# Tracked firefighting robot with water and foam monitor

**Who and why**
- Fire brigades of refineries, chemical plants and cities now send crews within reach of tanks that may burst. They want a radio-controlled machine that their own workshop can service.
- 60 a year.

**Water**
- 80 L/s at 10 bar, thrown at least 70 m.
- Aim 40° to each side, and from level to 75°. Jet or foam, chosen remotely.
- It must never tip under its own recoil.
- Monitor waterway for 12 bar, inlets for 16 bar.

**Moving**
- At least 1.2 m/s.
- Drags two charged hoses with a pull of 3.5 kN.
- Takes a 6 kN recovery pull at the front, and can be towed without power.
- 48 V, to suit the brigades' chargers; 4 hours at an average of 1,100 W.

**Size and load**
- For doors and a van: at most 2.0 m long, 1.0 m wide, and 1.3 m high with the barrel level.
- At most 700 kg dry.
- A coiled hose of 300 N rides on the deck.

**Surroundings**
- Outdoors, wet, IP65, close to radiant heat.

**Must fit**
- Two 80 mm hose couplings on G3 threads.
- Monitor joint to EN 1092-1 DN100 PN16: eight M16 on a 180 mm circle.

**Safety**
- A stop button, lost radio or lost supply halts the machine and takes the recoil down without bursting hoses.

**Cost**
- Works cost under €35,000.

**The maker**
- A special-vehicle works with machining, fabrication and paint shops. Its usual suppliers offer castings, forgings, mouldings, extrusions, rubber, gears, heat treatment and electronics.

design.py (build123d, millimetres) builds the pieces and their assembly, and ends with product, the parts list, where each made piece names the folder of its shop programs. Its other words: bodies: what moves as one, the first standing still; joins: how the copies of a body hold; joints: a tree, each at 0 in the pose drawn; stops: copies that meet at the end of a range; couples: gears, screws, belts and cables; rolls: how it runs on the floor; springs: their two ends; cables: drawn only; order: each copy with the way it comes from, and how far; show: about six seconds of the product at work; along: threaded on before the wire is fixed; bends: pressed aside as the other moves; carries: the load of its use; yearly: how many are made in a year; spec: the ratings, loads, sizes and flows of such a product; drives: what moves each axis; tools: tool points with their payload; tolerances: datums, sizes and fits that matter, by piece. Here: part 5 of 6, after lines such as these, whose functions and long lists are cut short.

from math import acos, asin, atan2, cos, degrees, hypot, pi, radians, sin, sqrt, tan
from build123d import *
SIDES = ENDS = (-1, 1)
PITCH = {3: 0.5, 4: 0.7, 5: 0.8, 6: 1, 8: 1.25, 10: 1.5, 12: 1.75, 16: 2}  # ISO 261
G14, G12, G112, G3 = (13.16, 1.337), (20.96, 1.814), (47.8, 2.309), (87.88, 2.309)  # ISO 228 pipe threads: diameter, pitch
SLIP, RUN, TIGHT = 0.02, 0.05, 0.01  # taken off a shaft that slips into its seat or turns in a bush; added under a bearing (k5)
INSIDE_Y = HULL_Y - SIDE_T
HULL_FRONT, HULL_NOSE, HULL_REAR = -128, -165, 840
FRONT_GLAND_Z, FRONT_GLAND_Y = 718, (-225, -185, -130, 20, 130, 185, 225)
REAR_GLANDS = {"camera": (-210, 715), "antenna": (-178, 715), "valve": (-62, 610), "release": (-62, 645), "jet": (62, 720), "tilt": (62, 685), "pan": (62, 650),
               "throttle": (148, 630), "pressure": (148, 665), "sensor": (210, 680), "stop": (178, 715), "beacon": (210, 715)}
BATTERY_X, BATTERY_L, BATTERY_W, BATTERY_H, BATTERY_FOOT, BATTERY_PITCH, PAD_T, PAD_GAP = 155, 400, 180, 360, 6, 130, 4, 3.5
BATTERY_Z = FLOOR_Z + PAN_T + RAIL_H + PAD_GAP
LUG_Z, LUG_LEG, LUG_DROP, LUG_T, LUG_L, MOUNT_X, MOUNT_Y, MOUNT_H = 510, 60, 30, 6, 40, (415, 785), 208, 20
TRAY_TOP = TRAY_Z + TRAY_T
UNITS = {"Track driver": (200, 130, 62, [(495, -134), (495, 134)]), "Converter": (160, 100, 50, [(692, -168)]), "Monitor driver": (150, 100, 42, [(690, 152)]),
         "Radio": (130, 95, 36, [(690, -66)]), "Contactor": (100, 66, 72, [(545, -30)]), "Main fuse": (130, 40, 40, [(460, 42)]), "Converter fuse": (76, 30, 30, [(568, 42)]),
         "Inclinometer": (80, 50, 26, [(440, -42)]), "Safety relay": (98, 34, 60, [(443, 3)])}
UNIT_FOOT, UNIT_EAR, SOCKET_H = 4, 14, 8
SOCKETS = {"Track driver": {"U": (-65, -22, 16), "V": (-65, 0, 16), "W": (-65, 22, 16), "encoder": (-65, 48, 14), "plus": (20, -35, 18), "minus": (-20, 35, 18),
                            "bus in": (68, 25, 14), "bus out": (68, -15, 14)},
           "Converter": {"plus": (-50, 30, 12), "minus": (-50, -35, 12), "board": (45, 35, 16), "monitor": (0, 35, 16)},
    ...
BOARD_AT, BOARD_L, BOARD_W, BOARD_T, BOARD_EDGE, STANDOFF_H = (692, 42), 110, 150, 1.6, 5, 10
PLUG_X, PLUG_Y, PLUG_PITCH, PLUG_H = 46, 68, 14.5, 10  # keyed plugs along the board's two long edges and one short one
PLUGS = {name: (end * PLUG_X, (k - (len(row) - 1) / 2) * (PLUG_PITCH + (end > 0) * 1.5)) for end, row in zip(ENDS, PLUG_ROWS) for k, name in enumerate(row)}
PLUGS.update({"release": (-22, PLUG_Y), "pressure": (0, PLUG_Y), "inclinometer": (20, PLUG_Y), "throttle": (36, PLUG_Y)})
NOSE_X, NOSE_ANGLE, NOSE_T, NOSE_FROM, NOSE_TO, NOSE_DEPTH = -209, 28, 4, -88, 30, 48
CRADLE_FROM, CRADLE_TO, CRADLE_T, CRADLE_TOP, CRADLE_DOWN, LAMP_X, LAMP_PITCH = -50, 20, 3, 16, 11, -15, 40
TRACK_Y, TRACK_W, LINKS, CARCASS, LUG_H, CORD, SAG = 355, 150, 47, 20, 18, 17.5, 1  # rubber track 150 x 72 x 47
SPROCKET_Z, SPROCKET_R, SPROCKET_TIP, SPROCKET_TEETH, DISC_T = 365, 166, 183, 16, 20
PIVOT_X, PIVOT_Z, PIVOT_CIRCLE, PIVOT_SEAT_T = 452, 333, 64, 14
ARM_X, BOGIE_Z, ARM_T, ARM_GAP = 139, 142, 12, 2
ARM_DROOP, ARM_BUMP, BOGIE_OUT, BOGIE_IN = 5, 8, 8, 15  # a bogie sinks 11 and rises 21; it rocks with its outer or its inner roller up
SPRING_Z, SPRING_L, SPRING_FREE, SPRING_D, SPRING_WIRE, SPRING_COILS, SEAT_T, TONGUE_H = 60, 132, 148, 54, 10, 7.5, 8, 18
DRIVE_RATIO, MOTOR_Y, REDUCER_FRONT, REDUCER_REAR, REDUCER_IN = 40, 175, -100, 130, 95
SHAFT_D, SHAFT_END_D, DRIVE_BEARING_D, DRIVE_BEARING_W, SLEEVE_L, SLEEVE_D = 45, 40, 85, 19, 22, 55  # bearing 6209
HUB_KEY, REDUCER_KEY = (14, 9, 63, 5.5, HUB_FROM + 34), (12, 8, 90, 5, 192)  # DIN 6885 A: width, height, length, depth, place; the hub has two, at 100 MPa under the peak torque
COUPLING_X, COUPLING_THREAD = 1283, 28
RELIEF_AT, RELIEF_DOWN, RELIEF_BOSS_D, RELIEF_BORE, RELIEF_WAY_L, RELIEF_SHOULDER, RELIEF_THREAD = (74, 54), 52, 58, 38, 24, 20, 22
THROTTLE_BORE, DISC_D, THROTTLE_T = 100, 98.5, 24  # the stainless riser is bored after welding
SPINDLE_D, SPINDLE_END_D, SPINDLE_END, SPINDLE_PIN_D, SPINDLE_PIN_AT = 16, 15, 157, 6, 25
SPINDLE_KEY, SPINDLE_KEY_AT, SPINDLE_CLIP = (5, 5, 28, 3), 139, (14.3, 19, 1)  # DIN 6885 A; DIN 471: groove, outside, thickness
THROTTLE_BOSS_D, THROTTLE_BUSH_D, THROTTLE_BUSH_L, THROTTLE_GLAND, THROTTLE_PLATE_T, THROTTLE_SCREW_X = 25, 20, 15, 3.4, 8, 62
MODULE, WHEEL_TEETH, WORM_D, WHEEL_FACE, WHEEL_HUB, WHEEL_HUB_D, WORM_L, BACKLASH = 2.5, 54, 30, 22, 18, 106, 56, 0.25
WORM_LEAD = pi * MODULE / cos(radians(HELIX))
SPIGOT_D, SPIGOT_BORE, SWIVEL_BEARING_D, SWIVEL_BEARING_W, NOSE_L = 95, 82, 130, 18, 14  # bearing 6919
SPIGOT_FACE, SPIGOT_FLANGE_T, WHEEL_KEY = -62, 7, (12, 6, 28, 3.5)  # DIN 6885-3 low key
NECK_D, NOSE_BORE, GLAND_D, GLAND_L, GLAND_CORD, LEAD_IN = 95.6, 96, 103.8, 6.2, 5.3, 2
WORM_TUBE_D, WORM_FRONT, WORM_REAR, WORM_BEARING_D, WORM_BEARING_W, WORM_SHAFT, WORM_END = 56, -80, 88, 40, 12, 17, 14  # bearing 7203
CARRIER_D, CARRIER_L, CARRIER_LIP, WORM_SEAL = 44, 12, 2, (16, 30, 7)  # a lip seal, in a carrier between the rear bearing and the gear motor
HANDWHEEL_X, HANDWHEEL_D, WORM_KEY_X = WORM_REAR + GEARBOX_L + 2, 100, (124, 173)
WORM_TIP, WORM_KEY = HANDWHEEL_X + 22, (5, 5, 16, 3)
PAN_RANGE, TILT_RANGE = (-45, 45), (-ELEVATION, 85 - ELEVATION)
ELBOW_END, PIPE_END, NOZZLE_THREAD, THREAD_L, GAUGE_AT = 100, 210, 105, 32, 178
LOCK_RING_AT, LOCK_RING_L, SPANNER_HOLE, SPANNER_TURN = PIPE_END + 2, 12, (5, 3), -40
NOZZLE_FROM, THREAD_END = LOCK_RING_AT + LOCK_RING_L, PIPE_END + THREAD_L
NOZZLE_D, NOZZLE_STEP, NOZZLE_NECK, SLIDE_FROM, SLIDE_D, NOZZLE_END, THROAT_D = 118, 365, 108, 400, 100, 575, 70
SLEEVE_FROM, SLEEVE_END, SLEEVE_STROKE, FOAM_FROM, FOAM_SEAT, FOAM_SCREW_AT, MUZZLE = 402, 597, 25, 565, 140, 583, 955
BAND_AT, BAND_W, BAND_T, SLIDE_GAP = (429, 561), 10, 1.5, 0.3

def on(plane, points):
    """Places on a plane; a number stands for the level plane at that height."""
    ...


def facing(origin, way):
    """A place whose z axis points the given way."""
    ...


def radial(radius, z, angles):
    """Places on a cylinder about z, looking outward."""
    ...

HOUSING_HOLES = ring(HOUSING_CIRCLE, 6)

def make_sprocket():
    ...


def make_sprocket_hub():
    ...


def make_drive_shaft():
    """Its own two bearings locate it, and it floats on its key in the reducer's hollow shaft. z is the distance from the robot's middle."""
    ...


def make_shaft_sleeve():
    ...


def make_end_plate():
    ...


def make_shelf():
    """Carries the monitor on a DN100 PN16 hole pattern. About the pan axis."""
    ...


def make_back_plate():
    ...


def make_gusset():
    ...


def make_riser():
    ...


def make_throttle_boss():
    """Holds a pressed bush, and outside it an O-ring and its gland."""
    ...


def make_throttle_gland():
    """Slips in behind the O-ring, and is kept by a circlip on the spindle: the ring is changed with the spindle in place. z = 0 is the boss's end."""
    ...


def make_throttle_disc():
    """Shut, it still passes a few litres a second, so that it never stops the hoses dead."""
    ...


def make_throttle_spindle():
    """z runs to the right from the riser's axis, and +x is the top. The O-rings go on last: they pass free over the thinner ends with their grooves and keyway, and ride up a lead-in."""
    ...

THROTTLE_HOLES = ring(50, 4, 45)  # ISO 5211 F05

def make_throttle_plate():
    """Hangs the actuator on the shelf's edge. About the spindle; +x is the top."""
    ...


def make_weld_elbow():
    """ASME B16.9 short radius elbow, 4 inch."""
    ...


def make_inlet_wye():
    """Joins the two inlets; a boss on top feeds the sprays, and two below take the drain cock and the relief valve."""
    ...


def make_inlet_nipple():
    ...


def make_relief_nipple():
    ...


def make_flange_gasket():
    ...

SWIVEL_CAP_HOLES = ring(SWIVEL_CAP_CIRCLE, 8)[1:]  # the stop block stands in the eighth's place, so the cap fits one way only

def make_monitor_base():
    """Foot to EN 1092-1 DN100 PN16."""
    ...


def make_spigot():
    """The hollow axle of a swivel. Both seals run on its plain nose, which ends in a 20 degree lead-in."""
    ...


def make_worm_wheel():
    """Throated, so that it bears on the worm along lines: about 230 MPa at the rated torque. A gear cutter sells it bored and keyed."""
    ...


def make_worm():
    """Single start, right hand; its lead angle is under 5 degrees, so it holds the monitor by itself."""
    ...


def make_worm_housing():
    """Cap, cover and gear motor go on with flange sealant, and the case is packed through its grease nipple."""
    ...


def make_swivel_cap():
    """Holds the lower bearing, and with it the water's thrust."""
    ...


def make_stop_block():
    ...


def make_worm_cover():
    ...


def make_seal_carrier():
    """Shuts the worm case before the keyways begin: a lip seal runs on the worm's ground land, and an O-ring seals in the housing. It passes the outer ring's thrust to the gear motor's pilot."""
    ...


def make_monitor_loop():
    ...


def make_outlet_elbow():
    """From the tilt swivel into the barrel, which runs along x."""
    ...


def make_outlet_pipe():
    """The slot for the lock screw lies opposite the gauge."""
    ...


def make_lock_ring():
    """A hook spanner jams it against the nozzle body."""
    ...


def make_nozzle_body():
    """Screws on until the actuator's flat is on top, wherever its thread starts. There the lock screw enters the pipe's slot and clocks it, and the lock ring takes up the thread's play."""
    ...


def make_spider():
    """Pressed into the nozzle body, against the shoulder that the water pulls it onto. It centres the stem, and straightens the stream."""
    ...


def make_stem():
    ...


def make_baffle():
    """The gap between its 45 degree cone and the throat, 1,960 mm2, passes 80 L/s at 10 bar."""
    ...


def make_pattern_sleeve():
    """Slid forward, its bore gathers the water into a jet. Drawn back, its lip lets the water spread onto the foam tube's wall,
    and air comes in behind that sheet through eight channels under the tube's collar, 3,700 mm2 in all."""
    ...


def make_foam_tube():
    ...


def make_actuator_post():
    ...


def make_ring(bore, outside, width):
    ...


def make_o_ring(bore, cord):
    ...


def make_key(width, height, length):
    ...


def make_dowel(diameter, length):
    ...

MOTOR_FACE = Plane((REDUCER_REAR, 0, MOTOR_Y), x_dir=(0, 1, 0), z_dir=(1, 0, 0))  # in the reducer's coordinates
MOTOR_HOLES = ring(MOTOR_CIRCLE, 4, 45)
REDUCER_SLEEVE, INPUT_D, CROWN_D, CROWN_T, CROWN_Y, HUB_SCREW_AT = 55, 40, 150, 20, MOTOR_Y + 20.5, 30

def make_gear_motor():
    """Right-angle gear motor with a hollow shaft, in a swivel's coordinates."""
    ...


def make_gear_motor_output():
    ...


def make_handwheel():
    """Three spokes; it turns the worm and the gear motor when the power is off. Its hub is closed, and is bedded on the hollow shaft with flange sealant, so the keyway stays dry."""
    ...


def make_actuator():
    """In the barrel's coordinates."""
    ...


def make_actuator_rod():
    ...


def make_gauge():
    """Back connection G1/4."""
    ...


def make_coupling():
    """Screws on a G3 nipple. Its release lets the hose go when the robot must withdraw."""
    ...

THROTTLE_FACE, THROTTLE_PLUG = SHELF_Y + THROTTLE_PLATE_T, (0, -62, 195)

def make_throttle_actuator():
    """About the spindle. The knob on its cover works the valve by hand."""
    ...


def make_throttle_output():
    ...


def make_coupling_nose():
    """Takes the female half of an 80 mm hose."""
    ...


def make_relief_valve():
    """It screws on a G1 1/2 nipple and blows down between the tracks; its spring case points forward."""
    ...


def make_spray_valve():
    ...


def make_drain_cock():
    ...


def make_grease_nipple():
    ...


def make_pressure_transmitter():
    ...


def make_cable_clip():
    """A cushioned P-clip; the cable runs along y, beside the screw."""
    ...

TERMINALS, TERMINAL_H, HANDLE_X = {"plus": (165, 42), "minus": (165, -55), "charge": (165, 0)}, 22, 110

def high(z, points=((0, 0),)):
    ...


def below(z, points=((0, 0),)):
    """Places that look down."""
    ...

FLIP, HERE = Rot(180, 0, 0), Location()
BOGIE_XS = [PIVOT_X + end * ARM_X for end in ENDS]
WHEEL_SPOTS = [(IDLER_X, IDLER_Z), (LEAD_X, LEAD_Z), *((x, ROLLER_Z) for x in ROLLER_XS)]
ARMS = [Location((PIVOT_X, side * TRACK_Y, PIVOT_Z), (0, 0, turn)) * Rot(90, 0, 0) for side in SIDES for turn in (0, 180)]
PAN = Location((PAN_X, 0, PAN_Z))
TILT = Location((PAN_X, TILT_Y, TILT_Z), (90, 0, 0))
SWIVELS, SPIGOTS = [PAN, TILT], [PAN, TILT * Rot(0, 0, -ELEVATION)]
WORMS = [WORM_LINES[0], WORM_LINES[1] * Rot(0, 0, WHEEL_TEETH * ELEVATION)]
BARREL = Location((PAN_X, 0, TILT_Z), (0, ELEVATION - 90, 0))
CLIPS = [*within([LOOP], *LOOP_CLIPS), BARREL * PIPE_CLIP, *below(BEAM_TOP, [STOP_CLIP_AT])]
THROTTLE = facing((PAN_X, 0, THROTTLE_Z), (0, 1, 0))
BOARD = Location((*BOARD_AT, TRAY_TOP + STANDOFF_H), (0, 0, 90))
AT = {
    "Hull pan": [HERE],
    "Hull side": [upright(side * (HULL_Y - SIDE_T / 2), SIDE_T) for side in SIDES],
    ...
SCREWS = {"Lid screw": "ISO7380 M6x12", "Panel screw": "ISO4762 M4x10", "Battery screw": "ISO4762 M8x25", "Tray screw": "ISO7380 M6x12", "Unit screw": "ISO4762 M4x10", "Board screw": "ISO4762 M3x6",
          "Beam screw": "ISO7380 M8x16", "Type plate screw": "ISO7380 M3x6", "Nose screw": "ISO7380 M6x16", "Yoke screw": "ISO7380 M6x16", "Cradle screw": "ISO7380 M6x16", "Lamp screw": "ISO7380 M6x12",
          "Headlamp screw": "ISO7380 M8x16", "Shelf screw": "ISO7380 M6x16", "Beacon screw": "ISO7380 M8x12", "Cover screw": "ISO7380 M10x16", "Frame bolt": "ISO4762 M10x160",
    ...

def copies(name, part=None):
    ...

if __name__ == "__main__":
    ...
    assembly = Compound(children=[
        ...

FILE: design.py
        *copies("Drive bearing outer", make_ring(58.2, DRIVE_BEARING_D, DRIVE_BEARING_W)),  # Drive bearing outer
        *copies("Shaft seal", make_ring(SLEEVE_D - 0.6, DRIVE_BEARING_D, 8)),  # Shaft seal
        *copies("Drive shaft", make_drive_shaft()),  # Drive shaft
        *copies("Shaft sleeve", make_shaft_sleeve()),  # Shaft sleeve
        *copies("Reducer key", make_key(*REDUCER_KEY[:3])),  # Reducer key
        *copies("Hub key", make_key(*HUB_KEY[:3])),  # Hub key
        *copies("Sprocket hub", make_sprocket_hub()),  # Sprocket hub
        *copies("Sprocket", make_sprocket()),  # Sprocket
        *copies("Sprocket screw"),  # Sprocket screw
        *copies("End plate", make_end_plate()),  # End plate
        *copies("End screw"),  # End screw
        *copies("Monitor shelf", make_shelf()),  # Monitor shelf
        *copies("Back plate", make_back_plate()),  # Back plate
        *copies("Gusset", make_gusset()),  # Gusset
        *copies("Back bolt"),  # Back bolt
        *copies("Riser", make_riser()),  # Riser
        *copies("Weld elbow", make_weld_elbow()),  # Weld elbow
        *copies("Inlet wye", make_inlet_wye()),  # Inlet wye
        *copies("Inlet nipple", make_inlet_nipple()),  # Inlet nipple
        *copies("Hose coupling", make_coupling()),  # Hose coupling
        *copies("Coupling nose", make_coupling_nose()),  # Coupling nose
        *copies("Spray valve", make_spray_valve()),  # Spray valve
        *copies("Drain cock", make_drain_cock()),  # Drain cock
        *copies("Relief nipple", make_relief_nipple()),  # Relief nipple
        *copies("Relief valve", make_relief_valve()),  # Relief valve
        *copies("Throttle boss", make_throttle_boss()),  # Throttle boss
        *copies("Throttle bush", make_ring(SPINDLE_D, THROTTLE_BUSH_D, THROTTLE_BUSH_L)),  # Throttle bush
        *copies("Throttle O-ring", make_o_ring(15.5, 2.5)),  # Throttle O-ring
        *copies("Throttle gland", make_throttle_gland()),  # Throttle gland
        *copies("Spindle circlip", make_ring(*SPINDLE_CLIP)),  # Spindle circlip
        *copies("Throttle disc", make_throttle_disc()),  # Throttle disc
        *copies("Throttle spindle", make_throttle_spindle()),  # Throttle spindle
        *copies("Spindle pin", make_dowel(SPINDLE_PIN_D, THROTTLE_T)),  # Spindle pin
        *copies("Spindle key", make_key(*SPINDLE_KEY[:3])),  # Spindle key
        *copies("Throttle plate", make_throttle_plate()),  # Throttle plate
        *copies("Throttle plate screw"),  # Throttle plate screw
        *copies("Throttle actuator", make_throttle_actuator()),  # Throttle actuator
        *copies("Throttle output", make_throttle_output()),  # Throttle output
        *copies("Throttle screw"),  # Throttle screw
        *copies("Flange gasket", make_flange_gasket()),  # Flange gasket
        *copies("Flange bolt"),  # Flange bolt
        *copies("Monitor base", make_monitor_base()),  # Monitor base
        *copies("Pressure transmitter", make_pressure_transmitter()),  # Pressure transmitter
        *copies("Limit bolt"),  # Limit bolt
        *copies("Spigot", make_spigot()),  # Spigot
        *copies("Spigot O-ring", make_o_ring(88.5, 3.55)),  # Spigot O-ring
        *copies("Swivel O-ring", make_o_ring(94, GLAND_CORD)),  # Swivel O-ring
        *copies("Guard O-ring", make_o_ring(94.45, 2.65)),  # Guard O-ring
        *copies("Spigot screw"),  # Spigot screw
        *copies("Wheel key", make_key(*WHEEL_KEY[:3])),  # Wheel key
        *copies("Worm wheel", make_worm_wheel()),  # Worm wheel
        *copies("Swivel bearing inner", make_ring(SPIGOT_D, 107, SWIVEL_BEARING_W)),  # Swivel bearing inner
        *copies("Swivel bearing outer", make_ring(107.2, SWIVEL_BEARING_D, SWIVEL_BEARING_W)),  # Swivel bearing outer
        *copies("Swivel circlip", make_ring(91.5, 104, 3)),  # Swivel circlip
        *copies("Worm housing", make_worm_housing()),  # Worm housing
        *copies("Grease nipple", make_grease_nipple()),  # Grease nipple
        *copies("Loop screw"),  # Loop screw
        *copies("Swivel cap", make_swivel_cap()),  # Swivel cap
        *copies("Stop block", make_stop_block()),  # Stop block
        *copies("Stop block screw"),  # Stop block screw
        *copies("Swivel cap screw"),  # Swivel cap screw
        *copies("Worm", make_worm()),  # Worm
        *copies("Worm bearing inner", make_ring(WORM_SHAFT, 24.4, WORM_BEARING_W)),  # Worm bearing inner
        *copies("Worm bearing outer", make_ring(24.6, WORM_BEARING_D, WORM_BEARING_W)),  # Worm bearing outer
        *copies("Seal carrier", make_seal_carrier()),  # Seal carrier
        *copies("Carrier O-ring", make_o_ring(40.45, 2)),  # Carrier O-ring
        *copies("Worm seal", make_ring(WORM_SEAL[0] - 0.6, *WORM_SEAL[1:])),  # Worm seal
        *copies("Worm key", make_key(*WORM_KEY[:3])),  # Worm key
        *copies("Worm cover", make_worm_cover()),  # Worm cover
        *copies("Worm cover screw"),  # Worm cover screw
        *copies("Gear motor", make_gear_motor()),  # Gear motor
        *copies("Gear motor output", make_gear_motor_output()),  # Gear motor output
        *copies("Gear motor screw"),  # Gear motor screw
        *copies("Handwheel", make_handwheel()),  # Handwheel
        *copies("Handwheel screw"),  # Handwheel screw
        *copies("Monitor loop", make_monitor_loop()),  # Monitor loop
        *copies("Cable clip", make_cable_clip()),  # Cable clip
        *copies("Clip screw"),  # Clip screw
        *copies("Outlet elbow", make_outlet_elbow()),  # Outlet elbow
        *copies("Outlet pipe", make_outlet_pipe()),  # Outlet pipe
        *copies("Pressure gauge", make_gauge()),  # Pressure gauge
        *copies("Pipe O-ring", make_o_ring(94.5, 3.55)),  # Pipe O-ring
        *copies("Lock ring", make_lock_ring()),  # Lock ring
        *copies("Blanking screw"),  # Blanking screw
        *copies("Nozzle body", make_nozzle_body()),  # Nozzle body
        *copies("Lock screw"),  # Lock screw
        *copies("Wear band", make_ring(SLIDE_D - 2 * BAND_T, SLIDE_D - RUN, BAND_W)),  # Wear band
        *copies("Spider", make_spider()),  # Spider
        *copies("Stem", make_stem()),  # Stem
        *copies("Baffle", make_baffle()),  # Baffle
        *copies("Spider screw"),  # Spider screw
        *copies("Baffle screw"),  # Baffle screw
        *copies("Sleeve O-ring", make_o_ring(93.5, 3.55)),  # Sleeve O-ring
        *copies("Pattern sleeve", make_pattern_sleeve()),  # Pattern sleeve
        *copies("Guide screw"),  # Guide screw
        *copies("Foam tube", make_foam_tube()),  # Foam tube
        *copies("Foam tube screw"),  # Foam tube screw
        *copies("Actuator", make_actuator()),  # Actuator
        *copies("Actuator rod", make_actuator_rod()),  # Actuator rod
        *copies("Actuator screw"),  # Actuator screw
        *copies("Actuator post", make_actuator_post()),  # Actuator post
        *copies("Post screw"),  # Post screw
    ])


# ---------------------------------------------------------------- the product

def share(k, parts, *kinds):
    """The k-th of so many equal shares of the copies of each kind."""
    return [f"{kind}-{n + 1}" for kind in kinds for n in range(k * len(AT[kind]) // parts, (k + 1) * len(AT[kind]) // parts)]


def every(*kinds):
    return share(0, 1, *kinds)


def joined(firsts, seconds, how):
    """Joins each of the first copies to its share of the second."""
    return [[name, seconds[k * len(seconds) // len(firsts)], how] for k, name in enumerate(firsts)]


def spot(place, x=0, y=0, z=0):
    return [round(v, 2) for v in (place * Pos(x, y, z)).position]


def heading(place, x=0, y=0, z=1):
    return [round(v, 5) for v in (place * Pos(x, y, z)).position - place.position]


def thread(size, place, depth, male=False):
    diameter, pitch = size if isinstance(size, tuple) else (size, PITCH[size])
    return {"male": male, "d": diameter, "pitch": pitch, "from": spot(place), "to": spot(place, z=-depth)}


def tapped(size, places, depth):
    return [thread(size, place, depth) for place in places]


def stud(size, length):
    return [thread(size, HERE, length, male=True)]


def bought(name, finish, material, grams=None, **more):
    return {"bought": name, "finish": finish, "material": material, **({"grams": grams} if grams else {}), **more}


RED, YELLOW, GREY, BLACK, WHITE = "#cc1622 paint", "#f7ab00 paint", "#56575e paint", "#1b1b1d paint", "#f1f1ee paint"
ANODISED = "#1d1d20 anodised"
STEEL, S355, C45, STAINLESS, ALLOY, SHEET_ALLOY, CAST_ALLOY = "mild steel S235", "structural steel S355", "steel C45", "stainless steel 304", "aluminium 6061-T6", "aluminium 5052-H32", "aluminium A356"
MADE = {
    (STEEL, RED): ["Hull pan", "Hull rim", "Front frame pad", "Rear frame pad", "Beam pad", "Tie bar", "Tail rib", "Battery rail", "Tray lug", "Tow eye", "Tow bar", "Ballast rib", "Ballast plate", "Monitor shelf", "Back plate", "Gusset",
                   "Inlet nipple", "Relief nipple", "Throttle plate"],
    (S355, RED): ["Hull side", "Front cross frame", "Rear cross frame", "Drive doubler"],
    (STAINLESS, RED): ["Riser"],
    (STEEL, YELLOW): ["Left beam", "Right beam", "Nose plate"],
    (S355, GREY): ["Side plate", "Inner plate", "Inner leg", "Left sprocket cover", "Right sprocket cover", "Tension plate", "Axle cap"],
    (STEEL, BLACK): ["Yoke web", "Yoke leg", "Pivot seat", "Spring seat"],
    (S355, BLACK): ["Swing arm", "Pivot boss", "Bogie boss", "Bogie cheek", "Idler"],
    (C45, GREY): ["Sprocket"],
    (C45, "blackened steel"): ["Wheel axle", "Leading axle", "Roller axle", "Bogie stop", "Drive shaft", "Sprocket hub", "Worm"],
    (STEEL, "zinc steel"): ["End plate"],
    (STAINLESS, "stainless steel"): ["Spray pipe", "Spray pipe end", "Lamp yoke", "Lamp cradle", "Camera shelf", "Sensor shelf", "Bogie pin", "Axle collar", "Seal collar", "Shaft sleeve", "Spigot", "Spider", "Stem", "Baffle",
                                     "Throttle boss", "Throttle spindle", "Deck spray pipe", "Nose pipe"],
    ("phosphor bronze", "bronze"): ["Throttle gland"],
    ("stainless steel 420", "stainless steel"): ["Pivot pin", "Droop pin"],
    (SHEET_ALLOY, RED): ["Front lid", "Rear lid"],
    (SHEET_ALLOY, "aluminium"): ["Tray"],
    (SHEET_ALLOY, ANODISED): ["Type plate"],
    (ALLOY, ANODISED): ["Spacer bar", "Jack bar", "Roller", "Leading wheel", "Idler hub", "Bearing housing", "Throttle disc", "Nozzle body", "Pattern sleeve", "Foam tube", "Actuator post", "Stop block",
                        "Lock ring", "Seal carrier"],
    (ALLOY, RED): ["Monitor base", "Swivel cap", "Worm cover", "Outlet pipe"],
    (CAST_ALLOY, RED): ["Worm housing", "Monitor loop", "Outlet elbow"],
    ("cast steel", RED): ["Inlet wye"],
    ("rubber EPDM", "black rubber"): ["Lid gasket", "Battery pad", "Flange gasket"],
    ("spring steel", "black paint"): ["Suspension spring"],
    ("FR4", "green"): ["Control board"],
    ("UHMW-PE", "black plastic"): ["Slide shoe"],
}
TRACK_MOTOR = "brushless motor 48 V 3 kW, 3000 rpm rated and 3200 at most, 9.55 N m rated, 16 N m peak, with encoder and 24 V spring brake 15 N m with cable release"
REDUCER = "bevel-helical reducer 40:1, 600 N m, hollow shaft 40"
# Bevel-geared, so that the handwheel can turn it; its encoder keeps count with the power off
GEAR_MOTOR = "right-angle DC gear motor 24 V 150 W, 120 rpm, 10 N m rated, 17 N m peak, with multi-turn absolute encoder and suppression, IP67"
# It shuts on its own stored charge when its supply or its set-point pulses fail
THROTTLE_DRIVE = "fail-closed quarter-turn valve actuator 24 V 24 W, 50 N m, 90 degrees in 15 s, with capacitor return, positioner, potentiometer, hand override and suppression, ISO 5211 F05, IP67"
# Both rings of these are pressed, and their aluminium seats shrink in frost
WHEEL_BEARING, DRIVE_BEARING = "ball bearing 6204-2RS 20 x 47 x 14, clearance C4", "ball bearing 6209-2RS 45 x 85 x 19, clearance C4"
WORM_BEARING = "angular contact ball bearing 7203 B 17 x 40 x 12"
ACTUATOR = "linear actuator 24 V 20 W, 500 N, stroke 25, with potentiometer and suppression, IP67"
COUPLING = "fire hose coupling 80 mm with check valve and 24 V 12 W hose release, G3"
BEACON_NAME, TRANSMITTER_NAME = "LED beacon with sounder 24 V 5 W, IP67", "radio control transmitter with its own battery"
LAMP_THREADS = tapped(6, [facing((end * LAMP_PITCH / 2, 0, 0), (0, 0, -1)) for end in ENDS], 11)
BOUGHT = {
    **{name: {"bought": size, "finish": "black zinc flake" if name in ("Beam screw", "Nose screw", "Bogie screw", "Type plate screw", "Limit bolt", "Housing screw", "Sprocket screw") else "stainless steel"}
       for name, size in SCREWS.items()},
    "Blanking screw": {"bought": SCREWS["Blanking screw"], "finish": RED},
    "Sunk axle screw": {"bought": SCREWS["Sunk axle screw"], "finish": GREY}, "Yoke pin": {"bought": "ISO2338 10x80"}, "Spindle pin": {"bought": "ISO2338 6x24", "finish": "stainless steel"},
    "Jack nut": {"bought": "ISO4032 M12"}, "Cable gland": {"bought": "GLAND M16", "finish": "nickel"}, "Battery sleeve": bought("spacer sleeve 8.4 x 14 x 3.5", "zinc steel", "steel"),
    "Shoe sleeve": bought("flanged spacer sleeve 8.4 x 12 x 25", "stainless steel", "stainless steel"),
    **{name: {"bought": "ISO7040 M6", "finish": "stainless steel"} for name in ("Nose nut", "Yoke nut", "Cradle nut", "Shelf nut")},
    "Housing screw seal": bought("bonded seal washer M8, 8.7 x 16 x 1", "stainless steel", "stainless steel"),
    "Wheel bearing inner": bought(WHEEL_BEARING, "steel", "steel", 35), "Wheel bearing outer": bought(WHEEL_BEARING, "steel", "steel", 72),
    "Worm bearing inner": bought(WORM_BEARING, "steel", "steel", 22), "Worm bearing outer": bought(WORM_BEARING, "steel", "steel", 43),
    "Worm wheel": bought("throated worm wheel, module 2.5, 54 teeth, centrifugally cast, bore 95 with keyway", "bronze", "phosphor bronze"),
    "Drive bearing inner": bought(DRIVE_BEARING, "steel", "steel", 150), "Drive bearing outer": bought(DRIVE_BEARING, "steel", "steel", 270),
    "Swivel bearing inner": bought("ball bearing 6919-2RS 95 x 130 x 18", "steel", "steel", 250), "Swivel bearing outer": bought("ball bearing 6919-2RS 95 x 130 x 18", "steel", "steel", 360),
    "Housing O-ring": bought("O-ring 140 x 3 NBR", "black rubber", "rubber NBR"), "Spigot O-ring": bought("O-ring 87.5 x 3.55 EPDM", "black rubber", "rubber EPDM"),
    "Swivel O-ring": bought("O-ring 95 x 5.3 NBR, PTFE coated", "black rubber", "rubber NBR"), "Guard O-ring": bought("O-ring 95 x 2.65 NBR, PTFE coated", "black rubber", "rubber NBR"),
    "Throttle O-ring": bought("O-ring 16 x 2.5 EPDM, PTFE coated", "black rubber", "rubber EPDM"), "Throttle bush": bought("bronze bush 16 x 20 x 15, self-lubricating", "bronze", "phosphor bronze"),
    "Wear band": bought("split guide band 10 x 1.5 for a bore of 100", "#6b4f35 plastic", "PTFE", flexible=True),
    "Pipe O-ring": bought("O-ring 92.5 x 3.55 EPDM, PTFE coated", "black rubber", "rubber EPDM"), "Sleeve O-ring": bought("O-ring 92.5 x 3.55 EPDM, PTFE coated", "black rubber", "rubber EPDM"),
    "Shaft seal": bought("double lip shaft seal 55 x 85 x 8 NBR", "black rubber", "rubber NBR", 45),
    "Worm seal": bought("double lip shaft seal 16 x 30 x 7 NBR", "black rubber", "rubber NBR", 7), "Carrier O-ring": bought("O-ring 40 x 2 NBR", "black rubber", "rubber NBR"),
    "Wheel seal": bought("double lip shaft seal 28 x 47 x 7 NBR", "black rubber", "rubber NBR", 14), "Swivel circlip": bought("circlip DIN 471 95 x 3", "blackened steel", "spring steel", flexible=True),
    "Pivot bush": bought("flanged bronze bush 25 x 28 x 16.5, self-lubricating", "bronze", "phosphor bronze"),
    "Bogie bush": bought("flanged bronze bush 20 x 23 x 16.5, self-lubricating", "bronze", "phosphor bronze"),
    "Reducer key": bought("parallel key DIN 6885 A 12 x 8 x 90", "steel", "steel"), "Hub key": bought("parallel key DIN 6885 A 14 x 9 x 63", "steel", "steel"),
    "Wheel key": bought("parallel key DIN 6885-3 A 12 x 6 x 28", "steel", "steel"), "Worm key": bought("parallel key DIN 6885 A 5 x 5 x 16", "steel", "steel"),
    "Spindle key": bought("parallel key DIN 6885 A 5 x 5 x 28", "stainless steel", "stainless steel"),
    "Spindle circlip": bought("circlip DIN 471 15 x 1", "stainless steel", "stainless spring steel 301", flexible=True),
    "Bump stop": bought("rubber buffer 40 x 15 with M8 stud", "black rubber", "rubber NR", 45, threads=stud(8, 16)),
    "Rubber mount": bought("rubber mount 25 x 20, M6 male and female", "black rubber", "rubber NR", 25, threads=stud(6, 10) + tapped(6, high(MOUNT_H), 8)),

    "Standoff": bought("hexagon spacer M3 x 10, male and female", "brass", "brass", 2, threads=stud(3, 6) + tapped(3, high(STANDOFF_H), 6)),
    "Track": bought("rubber track 150 x 72 x 47 with steel cores", "#262424 rubber", "rubber NR", 30000),
    "Reducer": bought(REDUCER, "#3c5a78 paint", "aluminium", 13500, threads=tapped(8, high(INSIDE_Y, HOUSING_HOLES) + on(MOTOR_FACE, MOTOR_HOLES), 20)),
    "Reducer output": bought(REDUCER, "steel", "steel", 3500), "Reducer input": bought(REDUCER, "steel", "steel", 650, threads=tapped(6, radial(INPUT_D / 2, -HUB_SCREW_AT, [0]), 6)),
    "Track motor": bought(TRACK_MOTOR, BLACK, "aluminium", 13000), "Track motor shaft": bought(TRACK_MOTOR, "steel", "steel", 800),
    "Gear motor": bought(GEAR_MOTOR, RED, "aluminium", 3200), "Gear motor output": bought(GEAR_MOTOR, "steel", "steel", 400),
    "Handwheel": bought("spoked handwheel 100, closed hub, bore 14 with keyway", "chrome", "aluminium", 170, threads=tapped(5, radial(15, HANDWHEEL_X + 6, [180]), 8)),
    "Actuator": bought(ACTUATOR, BLACK, "aluminium", 550), "Actuator rod": bought(ACTUATOR, "stainless steel", "stainless steel", 110),
    "Throttle actuator": bought(THROTTLE_DRIVE, BLACK, "aluminium", 2600, threads=tapped(6, below(THROTTLE_FACE, THROTTLE_HOLES), 12)), "Throttle output": bought(THROTTLE_DRIVE, "stainless steel", "stainless steel", 140),
    "Pressure transmitter": bought("pressure transmitter 0 to 25 bar, 24 V, 4 to 20 mA, G1/4, IP67", "stainless steel", "stainless steel", 110, threads=stud(G14, 12)),
    "Grease nipple": bought("grease nipple DIN 71412 A M8 x 1", "stainless steel", "stainless steel", threads=stud((8, 1), 6)),
    "Cable clip": bought("cushioned P-clip DIN 3016, 8 x 12", "stainless steel", "stainless steel", 6),
    "Pressure gauge": bought("pressure gauge 63 mm, 0 to 25 bar, G1/4", "stainless steel", "stainless steel", 200, threads=stud(G14, 11)),
    "Weld elbow": bought("butt-weld elbow 90 degrees short radius 114.3 x 6", RED, STEEL),
    "Hose coupling": bought(COUPLING, "aluminium", "aluminium", 2600, threads=[thread(G3, HERE * FLIP, COUPLING_THREAD)]), "Coupling nose": bought(COUPLING, "brass", "brass", 550),
    "Spray valve": bought("solenoid valve 24 V 10 W, G1/2, two outlets, 25 bar", "stainless steel", "stainless steel", 700, threads=stud(G12, 13)),
    "Spray nozzle": bought("deflector curtain nozzle M12 x 1", "stainless steel", "stainless steel", threads=stud((12, 1), 7)),
    "Hose tail": bought("hose fitting G1/4", "stainless steel", "stainless steel", threads=stud(G14, 9)),
    "Pipe fitting": bought("stud coupling G1/4 with swaged ferrule for tube 12", "stainless steel", "stainless steel", threads=stud(G14, 9)),
    "Nose nozzle": bought("right-angle full cone spray nozzle 120 degrees, 9 L/min at 10 bar, with swaged ferrule for tube 12", "bronze", "phosphor bronze"),
    "Deck nozzle": bought("flat fan spray nozzle 110 degrees, 9 L/min at 10 bar, with swivel head and stem M12 x 1", "stainless steel", "stainless steel", threads=stud((12, 1), 5)),
    "Drain cock": bought("drain cock G1/4", "brass", "brass", threads=stud(G14, 9)),
    "Relief valve": bought("intake relief valve G1 1/2, set to 13 bar, 40 L/s at 15 bar", "brass", "brass", 1700, threads=[thread(G112, FLIP, RELIEF_THREAD + 1)]),
    "Breather vent": bought("membrane breather vent M12 x 1.5, IP68", "black plastic", "PA6", threads=stud((12, 1.5), 7)),
    "Emergency stop button": bought("emergency stop button M22, two NC contacts 24 V 6 A, IP67", "red plastic", "PA6", 70, threads=stud((22, 1.5), 9)),
    "Isolator switch": bought("battery isolator switch 60 V 300 A, IP67", "black plastic", "PA6", 300), "Charge socket": bought("charging socket 60 V 30 A with cap, IP67", "black plastic", "PA6", 90),
    "Battery": bought("LiFePO4 battery 48 V 120 Ah, 200 A continuous, 300 A peak, with protection board (BMS), thermistor and handles", "#30343a paint", "steel", 54000),
    "Track driver": bought("brushless motor driver 48 V, 75 A, 120 A peak, CAN", "aluminium", "aluminium", 1800),
    "Converter": bought("DC-DC converter 48 V to 24 V 40 A", "aluminium", "aluminium", 1100),
    "Monitor driver": bought("three-channel DC motor driver 24 V 15 A, short-circuit proof, with encoder inputs, CAN", ANODISED, "aluminium", 450),
    "Radio": bought("radio control receiver and video transmitter 24 V 12 W with short-circuit proof camera outputs, CAN", "#8a8f96 paint", "aluminium", 450),
    "Contactor": bought("main contactor 48 V 300 A with precharge and mirror contact, coil 24 V 6 W", "black plastic", "PA6", 450), "Main fuse": bought("fuse holder with 250 A 80 V fuse", "black plastic", "PA6", 150),
    "Converter fuse": bought("fuse holder with 30 A 80 V fuse", "black plastic", "PA6", 50),
    "Safety relay": bought("two-channel safety relay 24 V 2 W, contacts 6 A, with cross-short detection, feedback loop and monitored start", "#f2c200 plastic", "PA6", 180),
    "Brake release": bought("quarter-turn release handle for two Bowden cables, stroke 15, with NC switch 24 V, IP67", "stainless steel", "stainless steel", 650),
    "Inclinometer": bought("two-axis inclinometer 24 V 1 W, CAN", "black plastic", "PA6", 110),
    "Obstacle sensor": bought("ultrasonic obstacle sensor 24 V 1 W, CAN, M22 x 1.5, IP67", "black plastic", "PA6", 50, threads=stud((22, 1.5), 9)),
    "Spot lamp": bought("LED spot lamp 24 V 10 W, IP68", WHITE, "aluminium", 330, threads=LAMP_THREADS), "Camera": bought("camera 24 V 3 W in a sealed case, IP68", WHITE, "aluminium", 420, threads=LAMP_THREADS),
    "Headlamp": bought("LED headlamp 24 V 18 W, IP68", WHITE, "aluminium", 600, threads=tapped(8, [Rot(0, -NOSE_ANGLE, 0) * FLIP], 15)),
    "Marker lamp": bought("amber LED marker lamp 24 V 1 W, M16", "#ff8a14 plastic", "PC", 30, threads=stud((16, 1.5), 12)),
    "Antenna": bought("whip antenna, bulkhead M12 x 1", "black plastic", "ASA", 60, threads=stud((12, 1), 14)),
    "Gas sensor": bought("flammable gas and temperature sensor 24 V 1 W, M12 x 1", "stainless steel", "stainless steel", 280, threads=stud((12, 1), 14)),
    "Beacon": bought(BEACON_NAME, "stainless steel", "stainless steel", 450, threads=tapped(8, [FLIP], 14)), "Beacon dome": bought(BEACON_NAME, "#d0203a plastic", "PC", 40),
    "Transmitter": bought(TRANSMITTER_NAME, "#ee3410 plastic", "ASA", 1300), "Transmitter top": bought(TRANSMITTER_NAME, "#6f737e plastic", "ASA", 900),
}
PIECES = {**{name: {"folder": name.lower().replace(" ", "_"), "material": material, "finish": finish} for (material, finish), names in MADE.items() for name in names}, **BOUGHT}
PIECES["Outlet pipe"]["threads"] = [thread((NOZZLE_THREAD, 2), Pos(0, 0, THREAD_END), THREAD_L - 4, male=True)]
PIECES["Nozzle body"]["threads"] = [thread((NOZZLE_THREAD, 2), Pos(0, 0, THREAD_END - 1), THREAD_END - 1 - NOZZLE_FROM)]
PIECES["Lock ring"]["threads"] = [thread((NOZZLE_THREAD, 2), Pos(0, 0, LOCK_RING_L), LOCK_RING_L)]

X, Y, Z = Vector(1, 0, 0), Vector(0, 1, 0), Vector(0, 0, 1)
AIM, BARREL_UP = Vector(heading(BARREL)), Vector(heading(BARREL, 1, 0, 0))
BODIES, JOINTS, COUPLES, STOPS, SPRINGS, DRIVEN = {"hull": []}, [], [], [], [], []


def hinge(name, parent, copies, at, axis, **more):
    BODIES[name] = copies
    JOINTS.append({"name": name, "type": "hinge", "on": parent, "moves": name, "at": list(at), "axis": list(axis), **more})


# The idlers' slides and the lamps' cradles are set once and clamped by their screws; they stand as fixed
HANDS = ("left", "right")
TRACK_SPEED = degrees(1500 / (SPROCKET_R + CORD))
for k, (side, hand) in enumerate(zip(SIDES, HANDS)):
    y, mine = side * TRACK_Y, lambda *kinds: share(k, 2, *kinds)
    track, sprocket = mine("Track")[0], mine("Sprocket")[0]
    hinge(f"{hand} sprocket", "hull", mine("Sprocket", "Sprocket hub", "Sprocket screw", "End plate", "End screw", "Drive shaft", "Shaft sleeve", "Drive bearing inner", "Hub key", "Reducer key", "Reducer output"),
          (0, y, SPROCKET_Z), -Y)
    hinge(f"{hand} motor rotor", "hull", mine("Track motor shaft", "Reducer input", "Hub screw"), (REDUCER_REAR, side * MOTOR_Y, SPROCKET_Z), X)
    COUPLES.append({"follows": f"{hand} motor rotor", "drive": f"{hand} sprocket", "ratio": side * DRIVE_RATIO, "between": mine("Reducer input", "Reducer output"), "unit": True})
    DRIVEN.append({"joint": f"{hand} sprocket", "by": mine("Track motor", "Track motor shaft"), "rated": 355, "peak": 600, "speed": round(TRACK_SPEED), "brake": True})
    wheels = [(f"{hand} idler", "hull", mine("Idler", "Idler hub", "Idler screw")), (f"{hand} leading wheel", "hull", mine("Leading wheel"))]
    for e, (end, which) in enumerate(zip(ENDS, ("front", "rear"))):
        n, arm, bogie = 2 * k + e, f"{hand} {which} arm", f"{hand} {which} bogie"
        rock = [-BOGIE_IN, BOGIE_OUT] if end < 0 else [-BOGIE_OUT, BOGIE_IN]
        hinge(arm, "hull", share(n, 4, "Swing arm", "Pivot boss", "Bogie boss", "Spring seat", "Pivot bush", "Bogie bush"), (PIVOT_X, y, PIVOT_Z), -end * Y, range=[-ARM_DROOP, ARM_BUMP])
        hinge(bogie, arm, share(n, 4, "Bogie cheek", "Bogie pin", "Bogie stop", "Bogie screw", "Roller axle") + share(3 * k + 1 + e, 6, "Wheel bearing inner")
              + [name for r in (1, 2) for name in share(5 * k + 2 * e + r, 10, "Seal collar")], (BOGIE_XS[e], y, BOGIE_Z), Y, range=rock, after={arm: ARM_BUMP})  # it rocks as the ground lifts it
        STOPS += [{"joint": arm, "at": -ARM_DROOP, "between": share(n, 4, "Swing arm", "Droop pin")}, {"joint": arm, "at": ARM_BUMP, "between": share(n, 4, "Swing arm", "Bump stop")},
                  *({"joint": bogie, "at": at, "between": share(n, 4, "Bogie stop", "Swing arm")} for at in rock)]
        wheels += [(f"{hand} roller {2 * e + r + 1}", bogie, share(2 * n + r, 8, "Roller")) for r in (0, 1)]
    for w, ((name, parent, parts), (x, z)) in enumerate(zip(wheels, WHEEL_SPOTS)):
        hinge(name, parent, parts + share(6 * k + w, 12, "Wheel bearing outer", "Wheel seal"), (x, y, z), -Y)
        COUPLES.append({"follows": name, "drive": f"{hand} sprocket", "between": [parts[0], sprocket], "belt": track})
    SPRINGS.append({"copy": mine("Suspension spring")[0], "from": [f"{hand} front arm", [PIVOT_X - SPRING_L / 2, y, PIVOT_Z + SPRING_Z]], "to": [f"{hand} rear arm", [PIVOT_X + SPRING_L / 2, y, PIVOT_Z + SPRING_Z]]})

AXLE_PARTS = ("Spigot", "Spigot O-ring", "Spigot screw", "Wheel key", "Worm wheel", "Swivel bearing inner", "Swivel circlip", "Limit bolt")
hinge("pan", "hull", every("Monitor loop", "Worm housing", "Loop screw", "Swivel cap", "Stop block", "Stop block screw", "Swivel cap screw", "Swivel bearing outer", "Worm bearing outer", "Worm cover", "Worm cover screw",
                           "Gear motor", "Gear motor screw", "Swivel O-ring", "Guard O-ring", "Grease nipple", "Seal carrier", "Carrier O-ring", "Worm seal")
      + every("Cable clip")[:2] + every("Clip screw")[:2], spot(PAN), Z, range=list(PAN_RANGE))
hinge("tilt", "pan", share(1, 2, *AXLE_PARTS) + every("Outlet elbow", "Outlet pipe", "Pressure gauge", "Pipe O-ring", "Nozzle body", "Spider", "Stem", "Baffle", "Spider screw", "Baffle screw",
                                                      "Lock screw", "Lock ring", "Blanking screw", "Wear band", "Sleeve O-ring", "Actuator", "Actuator screw") + share(2, 4, "Cable clip", "Clip screw"), spot(TILT), Y, range=list(TILT_RANGE))
for k, axis in enumerate(("pan", "tilt")):
    hinge(f"{axis} worm", "pan", share(k, 2, "Worm", "Worm bearing inner", "Worm key", "Gear motor output", "Handwheel", "Handwheel screw"), spot(WORMS[k]), X)
    COUPLES.append({"follows": f"{axis} worm", "drive": axis, "ratio": WHEEL_TEETH, "between": share(k, 2, "Worm", "Worm wheel")})
    DRIVEN.append({"joint": axis, "by": share(k, 2, "Gear motor", "Gear motor output"), "rated": 150, "peak": 300, "speed": 13})
BODIES["sleeve"] = every("Pattern sleeve", "Guide screw", "Foam tube", "Foam tube screw", "Actuator rod", "Actuator post", "Post screw")
JOINTS.append({"name": "jet", "type": "slide", "on": "tilt", "moves": "sleeve", "at": spot(BARREL, z=SLEEVE_FROM), "axis": list(AIM), "range": [0, SLEEVE_STROKE]})
STOPS += [{"joint": "jet", "at": at, "between": ["Guide screw-1", "Nozzle body-1"]} for at in (0, SLEEVE_STROKE)]
DRIVEN.append({"joint": "jet", "by": ["Actuator-1", "Actuator rod-1"], "rated": 500, "peak": 500, "speed": 5})
hinge("throttle", "hull", every("Throttle disc", "Throttle spindle", "Spindle pin", "Spindle key", "Throttle output"), spot(THROTTLE), Y, range=[0, 90])
DRIVEN.append({"joint": "throttle", "by": ["Throttle actuator-1", "Throttle output-1"], "rated": 50, "peak": 50, "speed": 6})

# All welds are MAG fillet and butt welds, but TIG on the spray pipes, the outlet and the throttle's bosses, which take 309L wire
JOINS = [
    *joined(every("Hull side", "Hull rim", "Tail rib", "Battery rail", "Tow eye", "Tow bar", "Ballast rib"), ["Hull pan-1"], "weld"), *joined(every("Hull side", "Tail rib"), ["Hull rim-1"], "weld"),
    *joined(every("Hull side"), ["Tow bar-1"], "weld"), *joined(every("Drive doubler"), every("Front frame pad"), "weld"),
    *(join for frame in every("Front cross frame", "Rear cross frame") for join in joined(every("Hull side", "Hull pan"), [frame], "weld")),
    *(join for kind in ("Drive doubler", "Front frame pad", "Rear frame pad", "Beam pad", "Tie bar", "Tray lug", "Ballast rib") for join in joined(every(kind), every("Hull side"), "weld")),
    *(join for kind in ("Pipe fitting", "Nose nozzle") for join in joined(every(kind), every("Nose pipe"), "crimp")),
    *joined(every("Spray pipe end"), every("Spray pipe", "Deck spray pipe"), "weld"), *joined(every("Yoke leg"), every("Yoke web"), "weld"),
    *(join for kind in ("Pivot boss", "Bogie boss", "Spring seat") for join in joined(every(kind), every("Swing arm"), "weld")),
    *joined(every("Back plate", "Gusset", "Riser"), ["Monitor shelf-1"], "weld"), *joined(every("Gusset"), ["Back plate-1"], "weld"),
    *joined(every("Riser", "Inlet wye"), ["Weld elbow-1"], "weld"), *joined(every("Inlet nipple", "Relief nipple"), ["Inlet wye-1"], "weld"), ["Outlet pipe-1", "Outlet elbow-1", "weld"],
    *joined(every("Throttle boss"), ["Riser-1"], "weld"), *joined(every("Throttle bush"), every("Throttle boss"), "press"), *joined(every("Spindle pin"), ["Throttle disc-1"], "press"),
    *joined(every("Pivot bush"), every("Pivot boss"), "press"), *joined(every("Bogie bush"), every("Bogie boss"), "press"),
    *joined(every("Yoke pin"), every("Yoke web"), "press"), ["Spider-1", "Nozzle body-1", "press"],
    *(join for kind in ("Wheel bearing outer", "Wheel seal") for join in joined(every(kind), [name for k in (0, 1) for name in share(k, 2, "Idler hub", "Leading wheel", "Roller")], "press")),
    *joined(every("Wheel bearing inner"), [name for k in (0, 1) for name in share(k, 2, "Wheel axle", "Leading axle", "Roller axle")], "press"),
    *joined(every("Drive bearing outer"), every("Bearing housing"), "press"), *joined(every("Drive bearing inner"), every("Drive shaft"), "press"),
    *joined(every("Swivel bearing outer"), [name for k in (0, 1) for name in share(k, 2, "Swivel cap", "Worm housing")], "press"),
    *joined(every("Swivel bearing inner"), every("Spigot"), "press"), *joined(every("Worm bearing inner"), every("Worm"), "press"),
    *joined(every("Shaft seal"), every("Bearing housing"), "press"), *joined(every("Worm seal"), every("Seal carrier"), "press"),
    ["Transmitter-1", "Front lid-1", "rests"],
]


def put(names, way=None, travel=60, **more):
    return {"put": names, **({"from": list(way), "travel": travel} if way is not None else {}), **more}


def each(names, ways, travel=60):
    """One step for each way, with its share of the copies."""
    return [put(names[k * len(names) // len(ways):(k + 1) * len(names) // len(ways)], way, travel) for k, way in enumerate(ways)]


def screws(names):
    """Each screw or fitting goes in along its own axis."""
    ways = {}
    for name in names:
        kind, _, number = name.rpartition("-")
        ways.setdefault((kind, tuple(heading(AT[kind][int(number) - 1]))), []).append(name)
    return [put(group, way, int(SCREWS[kind].split("x")[1]) + 2 if kind in SCREWS else 12 if kind.endswith((" nut", " seal")) else 45) for (kind, way), group in ways.items()]


def group(name, steps, way=None, travel=60, **more):
    """Built aside, then put in as one."""
    return [{"group": name, "steps": steps}, put(["@" + name], way, travel, **more)]


def stretched(names):
    return [put([name], in_place="opened") for name in names]


def wheel_steps(w, first, axle, collars, out):
    """An axle, two bearings, two seals and their collars go into a wheel."""
    return [*first, put(share(2 * w, 24, "Wheel bearing inner", "Wheel bearing outer"), -out, 40), put(axle, out, 130), put(share(2 * w + 1, 24, "Wheel bearing inner", "Wheel bearing outer"), out, 45),
            *each(share(w, 12, "Wheel seal"), (-out, out), 25), *each(collars, (-out, out), 25)]


def arm_steps(n, out):
    """A swing arm is welded, bushed, and given its bogie."""
    mine, own = lambda *kinds: share(n, 4, *kinds), Vector(heading(ARMS[n]))
    steps = [put(mine("Swing arm")), put(mine("Pivot boss"), own), put(mine("Bogie boss"), own, 90), put(mine("Spring seat"), heading(ARMS[n], 1, 0, 0), 25),
             *screws(mine("Pivot bush", "Bogie bush")), put(mine("Bogie pin"), out, 125), put(mine("Bogie stop"), out, 90)]
    for r, end in enumerate(ENDS):
        roller = lambda kind: share(2 * n + r, 8, kind)
        inside = wheel_steps(6 * (n // 2) + 2 + 2 * (n % 2) + r, [put(roller("Roller"))], roller("Roller axle"), share(5 * (n // 2) + 1 + 2 * (n % 2) + r, 10, "Seal collar"), out)
        steps += group(f"roller {2 * n + r + 1}", inside, -Z, 120)
    return steps + each(mine("Bogie cheek"), (Y, -Y), 12) + screws(mine("Bogie screw"))


def side_steps(k):
    side, hand = SIDES[k], HANDS[k]
    out, mine, inner, outer = side * Y, lambda *kinds: share(k, 2, *kinds), lambda *kinds: share(2 * k, 4, *kinds), lambda *kinds: share(2 * k + 1, 4, *kinds)
    cartridge = [put(mine("Drive shaft")), put(mine("Reducer key"), X, 12), put(inner("Drive bearing inner", "Drive bearing outer"), out, 145), put(inner("Shaft sleeve"), out, 125),
                 put(mine("Bearing housing"), out, 145), put(outer("Drive bearing inner", "Drive bearing outer"), out, 100), put(outer("Shaft sleeve"), out, 82), put(mine("Shaft seal"), out, 80),
                 *stretched(mine("Housing O-ring"))]
    inner_plate = [put(mine("Inner plate")), put(mine("Inner leg"), -out, 15), put(inner("Pivot seat"), out, 20), put(outer("Jack bar"), out, 20), *screws(mine("Jack screw")), put(mine("Jack nut"), X, 55),
                   put(inner("Jack bar"), out, 20), *screws(inner("Cover screw", "Seat screw", "Jack bar screw"))]
    suspension = [*group(f"{hand} front arm", arm_steps(2 * k, out)), put(mine("Suspension spring"), X, 140), *group(f"{hand} rear arm", arm_steps(2 * k + 1, out), X, 120),
                  put(mine("Pivot pin"), out, 130), put(mine("Droop pin"), out, 130)]
    idler = wheel_steps(6 * k, [put(mine("Idler hub")), put(mine("Idler"), out, 70), *screws(mine("Idler screw"))], mine("Wheel axle"), share(5 * k, 10, "Seal collar"), out)
    lead = wheel_steps(6 * k + 1, [put(mine("Leading wheel"))], mine("Leading axle"), mine("Axle collar"), out)
    gear_unit = [put(mine("Reducer", "Reducer output", "Reducer input")), put(mine("Track motor", "Track motor shaft"), X, 65), *screws(mine("Motor screw")), put(mine("Hub screw"), Z, 100)]
    return [*group(f"{hand} gear unit", gear_unit, path=[list(-out * MOTOR_Y), [40, 0, 0], [0, 0, 520]]),
            *group(f"{hand} drive cartridge", cartridge, out, 130), *screws(mine("Housing screw seal", "Housing screw")),
            *group(f"{hand} inner plate", inner_plate, out, 135), *screws(mine("Plate screw")), *each(mine("Hub key"), (X, -X), 12), {"group": f"{hand} leading wheel", "steps": lead},
            {"group": f"{hand} sprocket", "steps": [put(mine("Sprocket hub")), put(mine("Sprocket"), out, 65), *screws(mine("Sprocket screw"))]},
            put([f"@{hand} sprocket", f"@{hand} leading wheel"], out, 160), *screws(mine("Axle screw")), put(mine("End plate"), out, 20), *screws(mine("End screw")),
            *group(f"{hand} suspension", suspension, out, 160),
            *group(f"{hand} outer plate", [put(mine("Side plate")), put(outer("Pivot seat"), -out, 20), *screws(outer("Seat screw") + mine("Frame bolt")), put(mine("Spacer bar"), -out, 160),
                                           *screws(mine("Bump stop"))], out, 170),
            *screws(outer("Jack bar screw")), put([f"{hand.capitalize()} sprocket cover-1"], out, 20), *screws(outer("Cover screw") + mine("Sunk axle screw")),
            *group(f"{hand} yoke", [put(mine("Yoke web")), *each(mine("Yoke leg"), (-out, out), 10), put(mine("Yoke pin"), -X, 20)], X, 170), *group(f"{hand} idler", idler, X, 260),
            *each(mine("Tension plate"), (-out, out), 15), *each(mine("Axle cap"), (-out, out), 30), *screws(mine("Cap screw", "Tension screw")),
            put(mine("Slide shoe"), Z, 20), put(mine("Shoe sleeve"), Z, 60), put(mine("Shoe screw"), Z, 75),
            put(mine("Track"), in_place="wound")]  # the endless track is levered on with the idler slackened


def axle_steps(k, first):
    """A swivel's spigot is screwed to its waterway, and takes the cap, the bearings and the wheel."""
    mine, up, bearing = lambda *kinds: share(k, 2, *kinds), heading(SWIVELS[k]), lambda b: share(2 * k + b, 4, "Swivel bearing inner", "Swivel bearing outer")
    return [*first, *group(f"spigot {k + 1}", [put(mine("Spigot")), *stretched(mine("Spigot O-ring"))], up, 20), *screws(mine("Spigot screw")),
            *group(f"swivel cap {k + 1}", [put(mine("Swivel cap")), put(mine("Stop block"), -Vector(up), 10), *screws(mine("Stop block screw")), put(bearing(0), up, 25)], up, 150),
            put(mine("Wheel key"), heading(SPIGOTS[k], 1, 0, 0), 10), put(mine("Worm wheel"), up, 90), put(bearing(1), up, 55), *stretched(mine("Swivel circlip"))]


def worm_steps(k):
    mine, keys, bearing = lambda *kinds: share(k, 2, *kinds), heading(WORMS[k], 1, 0, 0), lambda b: share(2 * k + b, 4, "Worm bearing inner", "Worm bearing outer")
    # The pan's cap screws go straight up through the base's flange; the tilt's are reached by swinging the barrel, which is free until the worm is in
    cap_screws = [put([name], path=[heading(TILT, 0, 0, -21), heading(TILT, 120 if x > -1 else -120, 0, 0)]) for name, (x, _) in zip(mine("Swivel cap screw"), SWIVEL_CAP_HOLES)] if k else [put(mine("Swivel cap screw"), -Z, 130)]
    return [*cap_screws, *screws(mine("Limit bolt")), put(mine("Worm"), X, 170, lead=WORM_LEAD, at=spot(WORMS[k])), put(bearing(0), -X, 20), put(bearing(1), X, 125),
            *group(f"worm seal {k + 1}", [put(mine("Seal carrier")), put(mine("Worm seal"), -X, 15), *stretched(mine("Carrier O-ring"))], X, 115),
            *screws(mine("Worm cover", "Worm cover screw")), put(mine("Worm key")[:1], keys, 8), put(mine("Gear motor", "Gear motor output"), X, 105), *screws(mine("Gear motor screw")),
            put(mine("Worm key")[1:], keys, 8), put(mine("Handwheel"), X, 30), *screws(mine("Handwheel screw"))]


def lamp_steps(n, lamp, way=Z):
    mine = lambda *kinds: share(n, 4, *kinds)
    return [*screws(mine("Lamp yoke", "Yoke screw", "Yoke nut")), *group(f"lamp {n + 1}", [put([lamp]), put(mine("Lamp cradle"), -Z, 10), *screws(mine("Lamp screw"))], way, 80), *screws(mine("Cradle screw", "Cradle nut"))]


def beam_steps(k, beam):
    out, mine = SIDES[k] * Y, lambda *kinds: share(k, 2, *kinds)
    pipe = [put([every("Spray pipe", "Deck spray pipe")[k]]), *screws(mine("Spray pipe end", "Pipe fitting", "Hose tail")), put(mine("Nose pipe"), -X, 20), put(mine("Nose nozzle"), -Z, 20)]
    fittings = [put(every("Beacon", "Beacon dome"), Z, 20), *screws(every("Beacon screw"))] if k else [put(every("Type plate"), out, 10), *screws(every("Type plate screw"))]
    return [*group(f"{HANDS[k]} beam", [put([beam]), *fittings, *group(f"{HANDS[k]} spray pipe", pipe, -out, 40), *screws(mine("Spray nozzle"))], out, 50), *screws(mine("Beam screw"))]


MANIFOLD = [put(["Monitor shelf-1"]), put(["Riser-1"], -Z), *screws(every("Throttle boss")), put(["Back plate-1"], -X), put(every("Gusset"), -Z), put(["Weld elbow-1"], -Z), put(["Inlet wye-1"], X),
            put(every("Inlet nipple"), X), put(["Relief nipple-1"], -Z), *screws(every("Throttle bush")), put(["Throttle disc-1"], Z, 70), put(["Throttle spindle-1"], Y, 200), put(every("Spindle pin"), Z, 70),
            *each(every("Throttle O-ring"), (-Y, Y), 100), *each(every("Throttle gland"), (-Y, Y), 100), *stretched(every("Spindle circlip")), put(["Spindle key-1"], Z, 10),
            *group("throttle drive", [put(every("Throttle actuator", "Throttle output")), put(["Throttle plate-1"], -Y, 10), *screws(every("Throttle screw"))], Y, 50), *screws(every("Throttle plate screw"))]
NOZZLE_CORE = [put(["Nozzle body-1"]), *group("stem", [put(["Stem-1"]), put(["Spider-1"], -AIM, 15), *screws(["Spider screw-1"])], -AIM, 370), put(["Baffle-1"], AIM, 20), *screws(["Baffle screw-1"]),
               *stretched(every("Sleeve O-ring", "Wear band"))]
NOZZLE = [put(["Lock ring-1"], AIM, 50), *stretched(["Pipe O-ring-1"]), *group("nozzle", NOZZLE_CORE, AIM, 40), *screws(["Lock screw-1"]), put(["Pattern sleeve-1"], AIM, 210), *screws(every("Guide screw", "Actuator post")),
          put(every("Actuator", "Actuator rod"), BARREL_UP), *screws(every("Actuator screw", "Post screw", "Pressure gauge")), put(["Foam tube-1"], AIM, 40), *screws(every("Foam tube screw"))]
# The rings that seal the turning joints lie in loop and housing, so that no bearing or wheel passes over them
MONITOR = [put(["Monitor loop-1"]), *each(every("Swivel O-ring"), (-Z, Y), 10), put(["Worm housing-1"], -Z, 20), put(["Worm housing-2"], Y, 20), *screws(every("Loop screw")), *stretched(every("Guard O-ring")),
           *group("pan axle", axle_steps(0, [put(["Monitor base-1"])]), -Z, 115), *worm_steps(0),
           *group("tilt axle", axle_steps(1, [put(["Outlet elbow-1"]), put(["Outlet pipe-1"], AIM, 20)]), Y, 115), *worm_steps(1), *NOZZLE, *screws(every("Grease nipple")),
           *(put([clip], heading(place), 10) for clip, place in zip(every("Cable clip"), CLIPS[:3])), *screws(every("Clip screw")[:3] + every("Blanking screw"))]
TRAY = [put(["Tray-1"]), *screws(every(*UNITS, "Unit screw", "Standoff", "Control board", "Board screw"))]
NOSE_STEPS = [put(["Nose plate-1"]), *(step for n, lamp in enumerate(("Spot lamp-1", "Camera-1", "Spot lamp-2")) for step in lamp_steps(n, lamp)), put(every("Headlamp"), -X, 80),
              *screws(every("Headlamp screw", "Marker lamp"))]
ORDER = [
    put(["Hull pan-1"]), put(every("Tail rib"), -X, 30), put(every("Battery rail"), Z, 30), put(["Tow eye-1"], -X, 20), put(["Tow bar-1"], X, 20), put(every("Ballast rib"), X, 30), put(every("Front cross frame", "Rear cross frame"), Z, 30),
    *each(every("Hull side"), (-Y, Y), 20), *each(every("Tray lug"), (Y, -Y), 20), *each(every("Drive doubler"), (-Y, Y), 20),
    *each(every("Front frame pad"), (-Y, Y), 20), *each(every("Rear frame pad"), (-Y, Y), 20), *each(every("Beam pad"), (-Y, Y), 20), *each(every("Tie bar"), (Y, -Y), 20), put(["Hull rim-1"], Z, 20),
    *side_steps(0), *side_steps(1),
    *screws(every("Rubber mount")), *group("tray", TRAY, path=[[0, 0, 5], [-330, 0, 0], [0, 0, 240]]),
    *screws(every("Tray screw", "Cable gland", "Breather vent", "Obstacle sensor")), put(every("Isolator switch", "Charge socket", "Brake release"), X, 65), *screws(every("Panel screw")),
    put(every("Battery pad"), Z, 540), put(every("Battery sleeve"), Z, 540), put(["Battery-1"], Z, 540), *screws(every("Battery screw")),
    *group("manifold", MANIFOLD, X, 40), *screws(every("Back bolt", "Relief valve", "Drain cock")), put(["Spray valve-1"], path=[[0, 0, 16], [120, 0, 0]]), *each([name for k in (0, 1) for name in share(k, 2, "Hose coupling", "Coupling nose")], (X, X), 35),
    put(["Flange gasket-1"], Z, 20), *group("monitor", MONITOR, Z, 40),
    *(put(share(k, 2, "Flange bolt"), path=[[0, 0, 40.5], [0, -side * 90, 0], [0, 0, 5], [300, 0, 0]]) for k, side in enumerate(SIDES)), *screws(["Pressure transmitter-1"]),
    *beam_steps(0, "Left beam-1"), *beam_steps(1, "Right beam-1"), *group("nose", NOSE_STEPS, -X, 150), *screws(every("Nose screw")), *each(every("Nose nut"), (Y, -Y), 24),
    *screws(every("Camera shelf", "Sensor shelf", "Shelf screw", "Shelf nut", "Deck nozzle", "Gas sensor", "Emergency stop button")), put(every("Cable clip")[3:], -Z, 10), *screws(every("Clip screw")[3:]),
    *lamp_steps(3, "Camera-2", -X), *screws(every("Antenna")),
    *screws(every("Lid gasket", "Front lid", "Rear lid", "Lid screw")), put(every("Transmitter", "Transmitter top"), Z, 40),
    *(put([plate], -X, 20) for plate in every("Ballast plate")), *screws(every("Ballast bolt")),
]


def cable(d, finish, *corners, bend=3.2):
    """A run through corners that are rounded to so many diameters. A body's name stands before the corners that move with it."""
    body, points = "hull", []
    for corner in corners:
        if isinstance(corner, str):
            body = corner
        else:
            points.append((body, Vector(*corner)))
    ways = [(b - a).normalized() for (_, a), (_, b) in zip(points, points[1:])]
    through = [(*points[0], ways[0])]
    for (body, point), before, after in zip(points[1:], ways, ways[1:]):
        reach = bend * d * tan(radians(before.get_angle(after)) / 2)
        through += [(body, point - before * reach, before), (body, point + after * reach, after)] if reach > 1 else [(body, point, after)]
    return {"d": d, "finish": finish, "through": [[body, [round(v, 1) for v in point], [round(v, 3) for v in way]] for body, point, way in [*through, (*points[-1], ways[-1])]]}


def riser(x, y, z, level):
    return [(x, y, z), (x, y, level)]


def socket(unit, name, level, copy=0):
    """Up from a unit's socket to the level at which its cable runs."""
    (x, y), (a, b, _) = UNITS[unit][3][copy], SOCKETS[unit][name]
    return riser(x + a, y + b, TRAY_TOP + UNITS[unit][2] + SOCKET_H, level)


def plug(name, level):
    return riser(*spot(BOARD, *PLUGS[name], BOARD_T + PLUG_H), level)


def pole(name, level):
    return riser(BATTERY_X + TERMINALS[name][0], TERMINALS[name][1], BATTERY_Z + BATTERY_H + TERMINAL_H, level)


def rear_gland(name, inside=60, outside=50):
    y, z = REAR_GLANDS[name]
    return [(HULL_REAR + x, y, z) for x in (-inside, 0, outside)]


def front_gland(k, outside=44):
    return [(HULL_FRONT + x, FRONT_GLAND_Y[k], FRONT_GLAND_Z) for x in (26, 0, -outside)]


def behind(at, depth, offset=0):
    """Forward from the back of a unit in the rear wall."""
    return [(HULL_REAR - depth, at[0] + offset, at[1]), (HULL_REAR - depth - 45, at[0] + offset, at[1])]
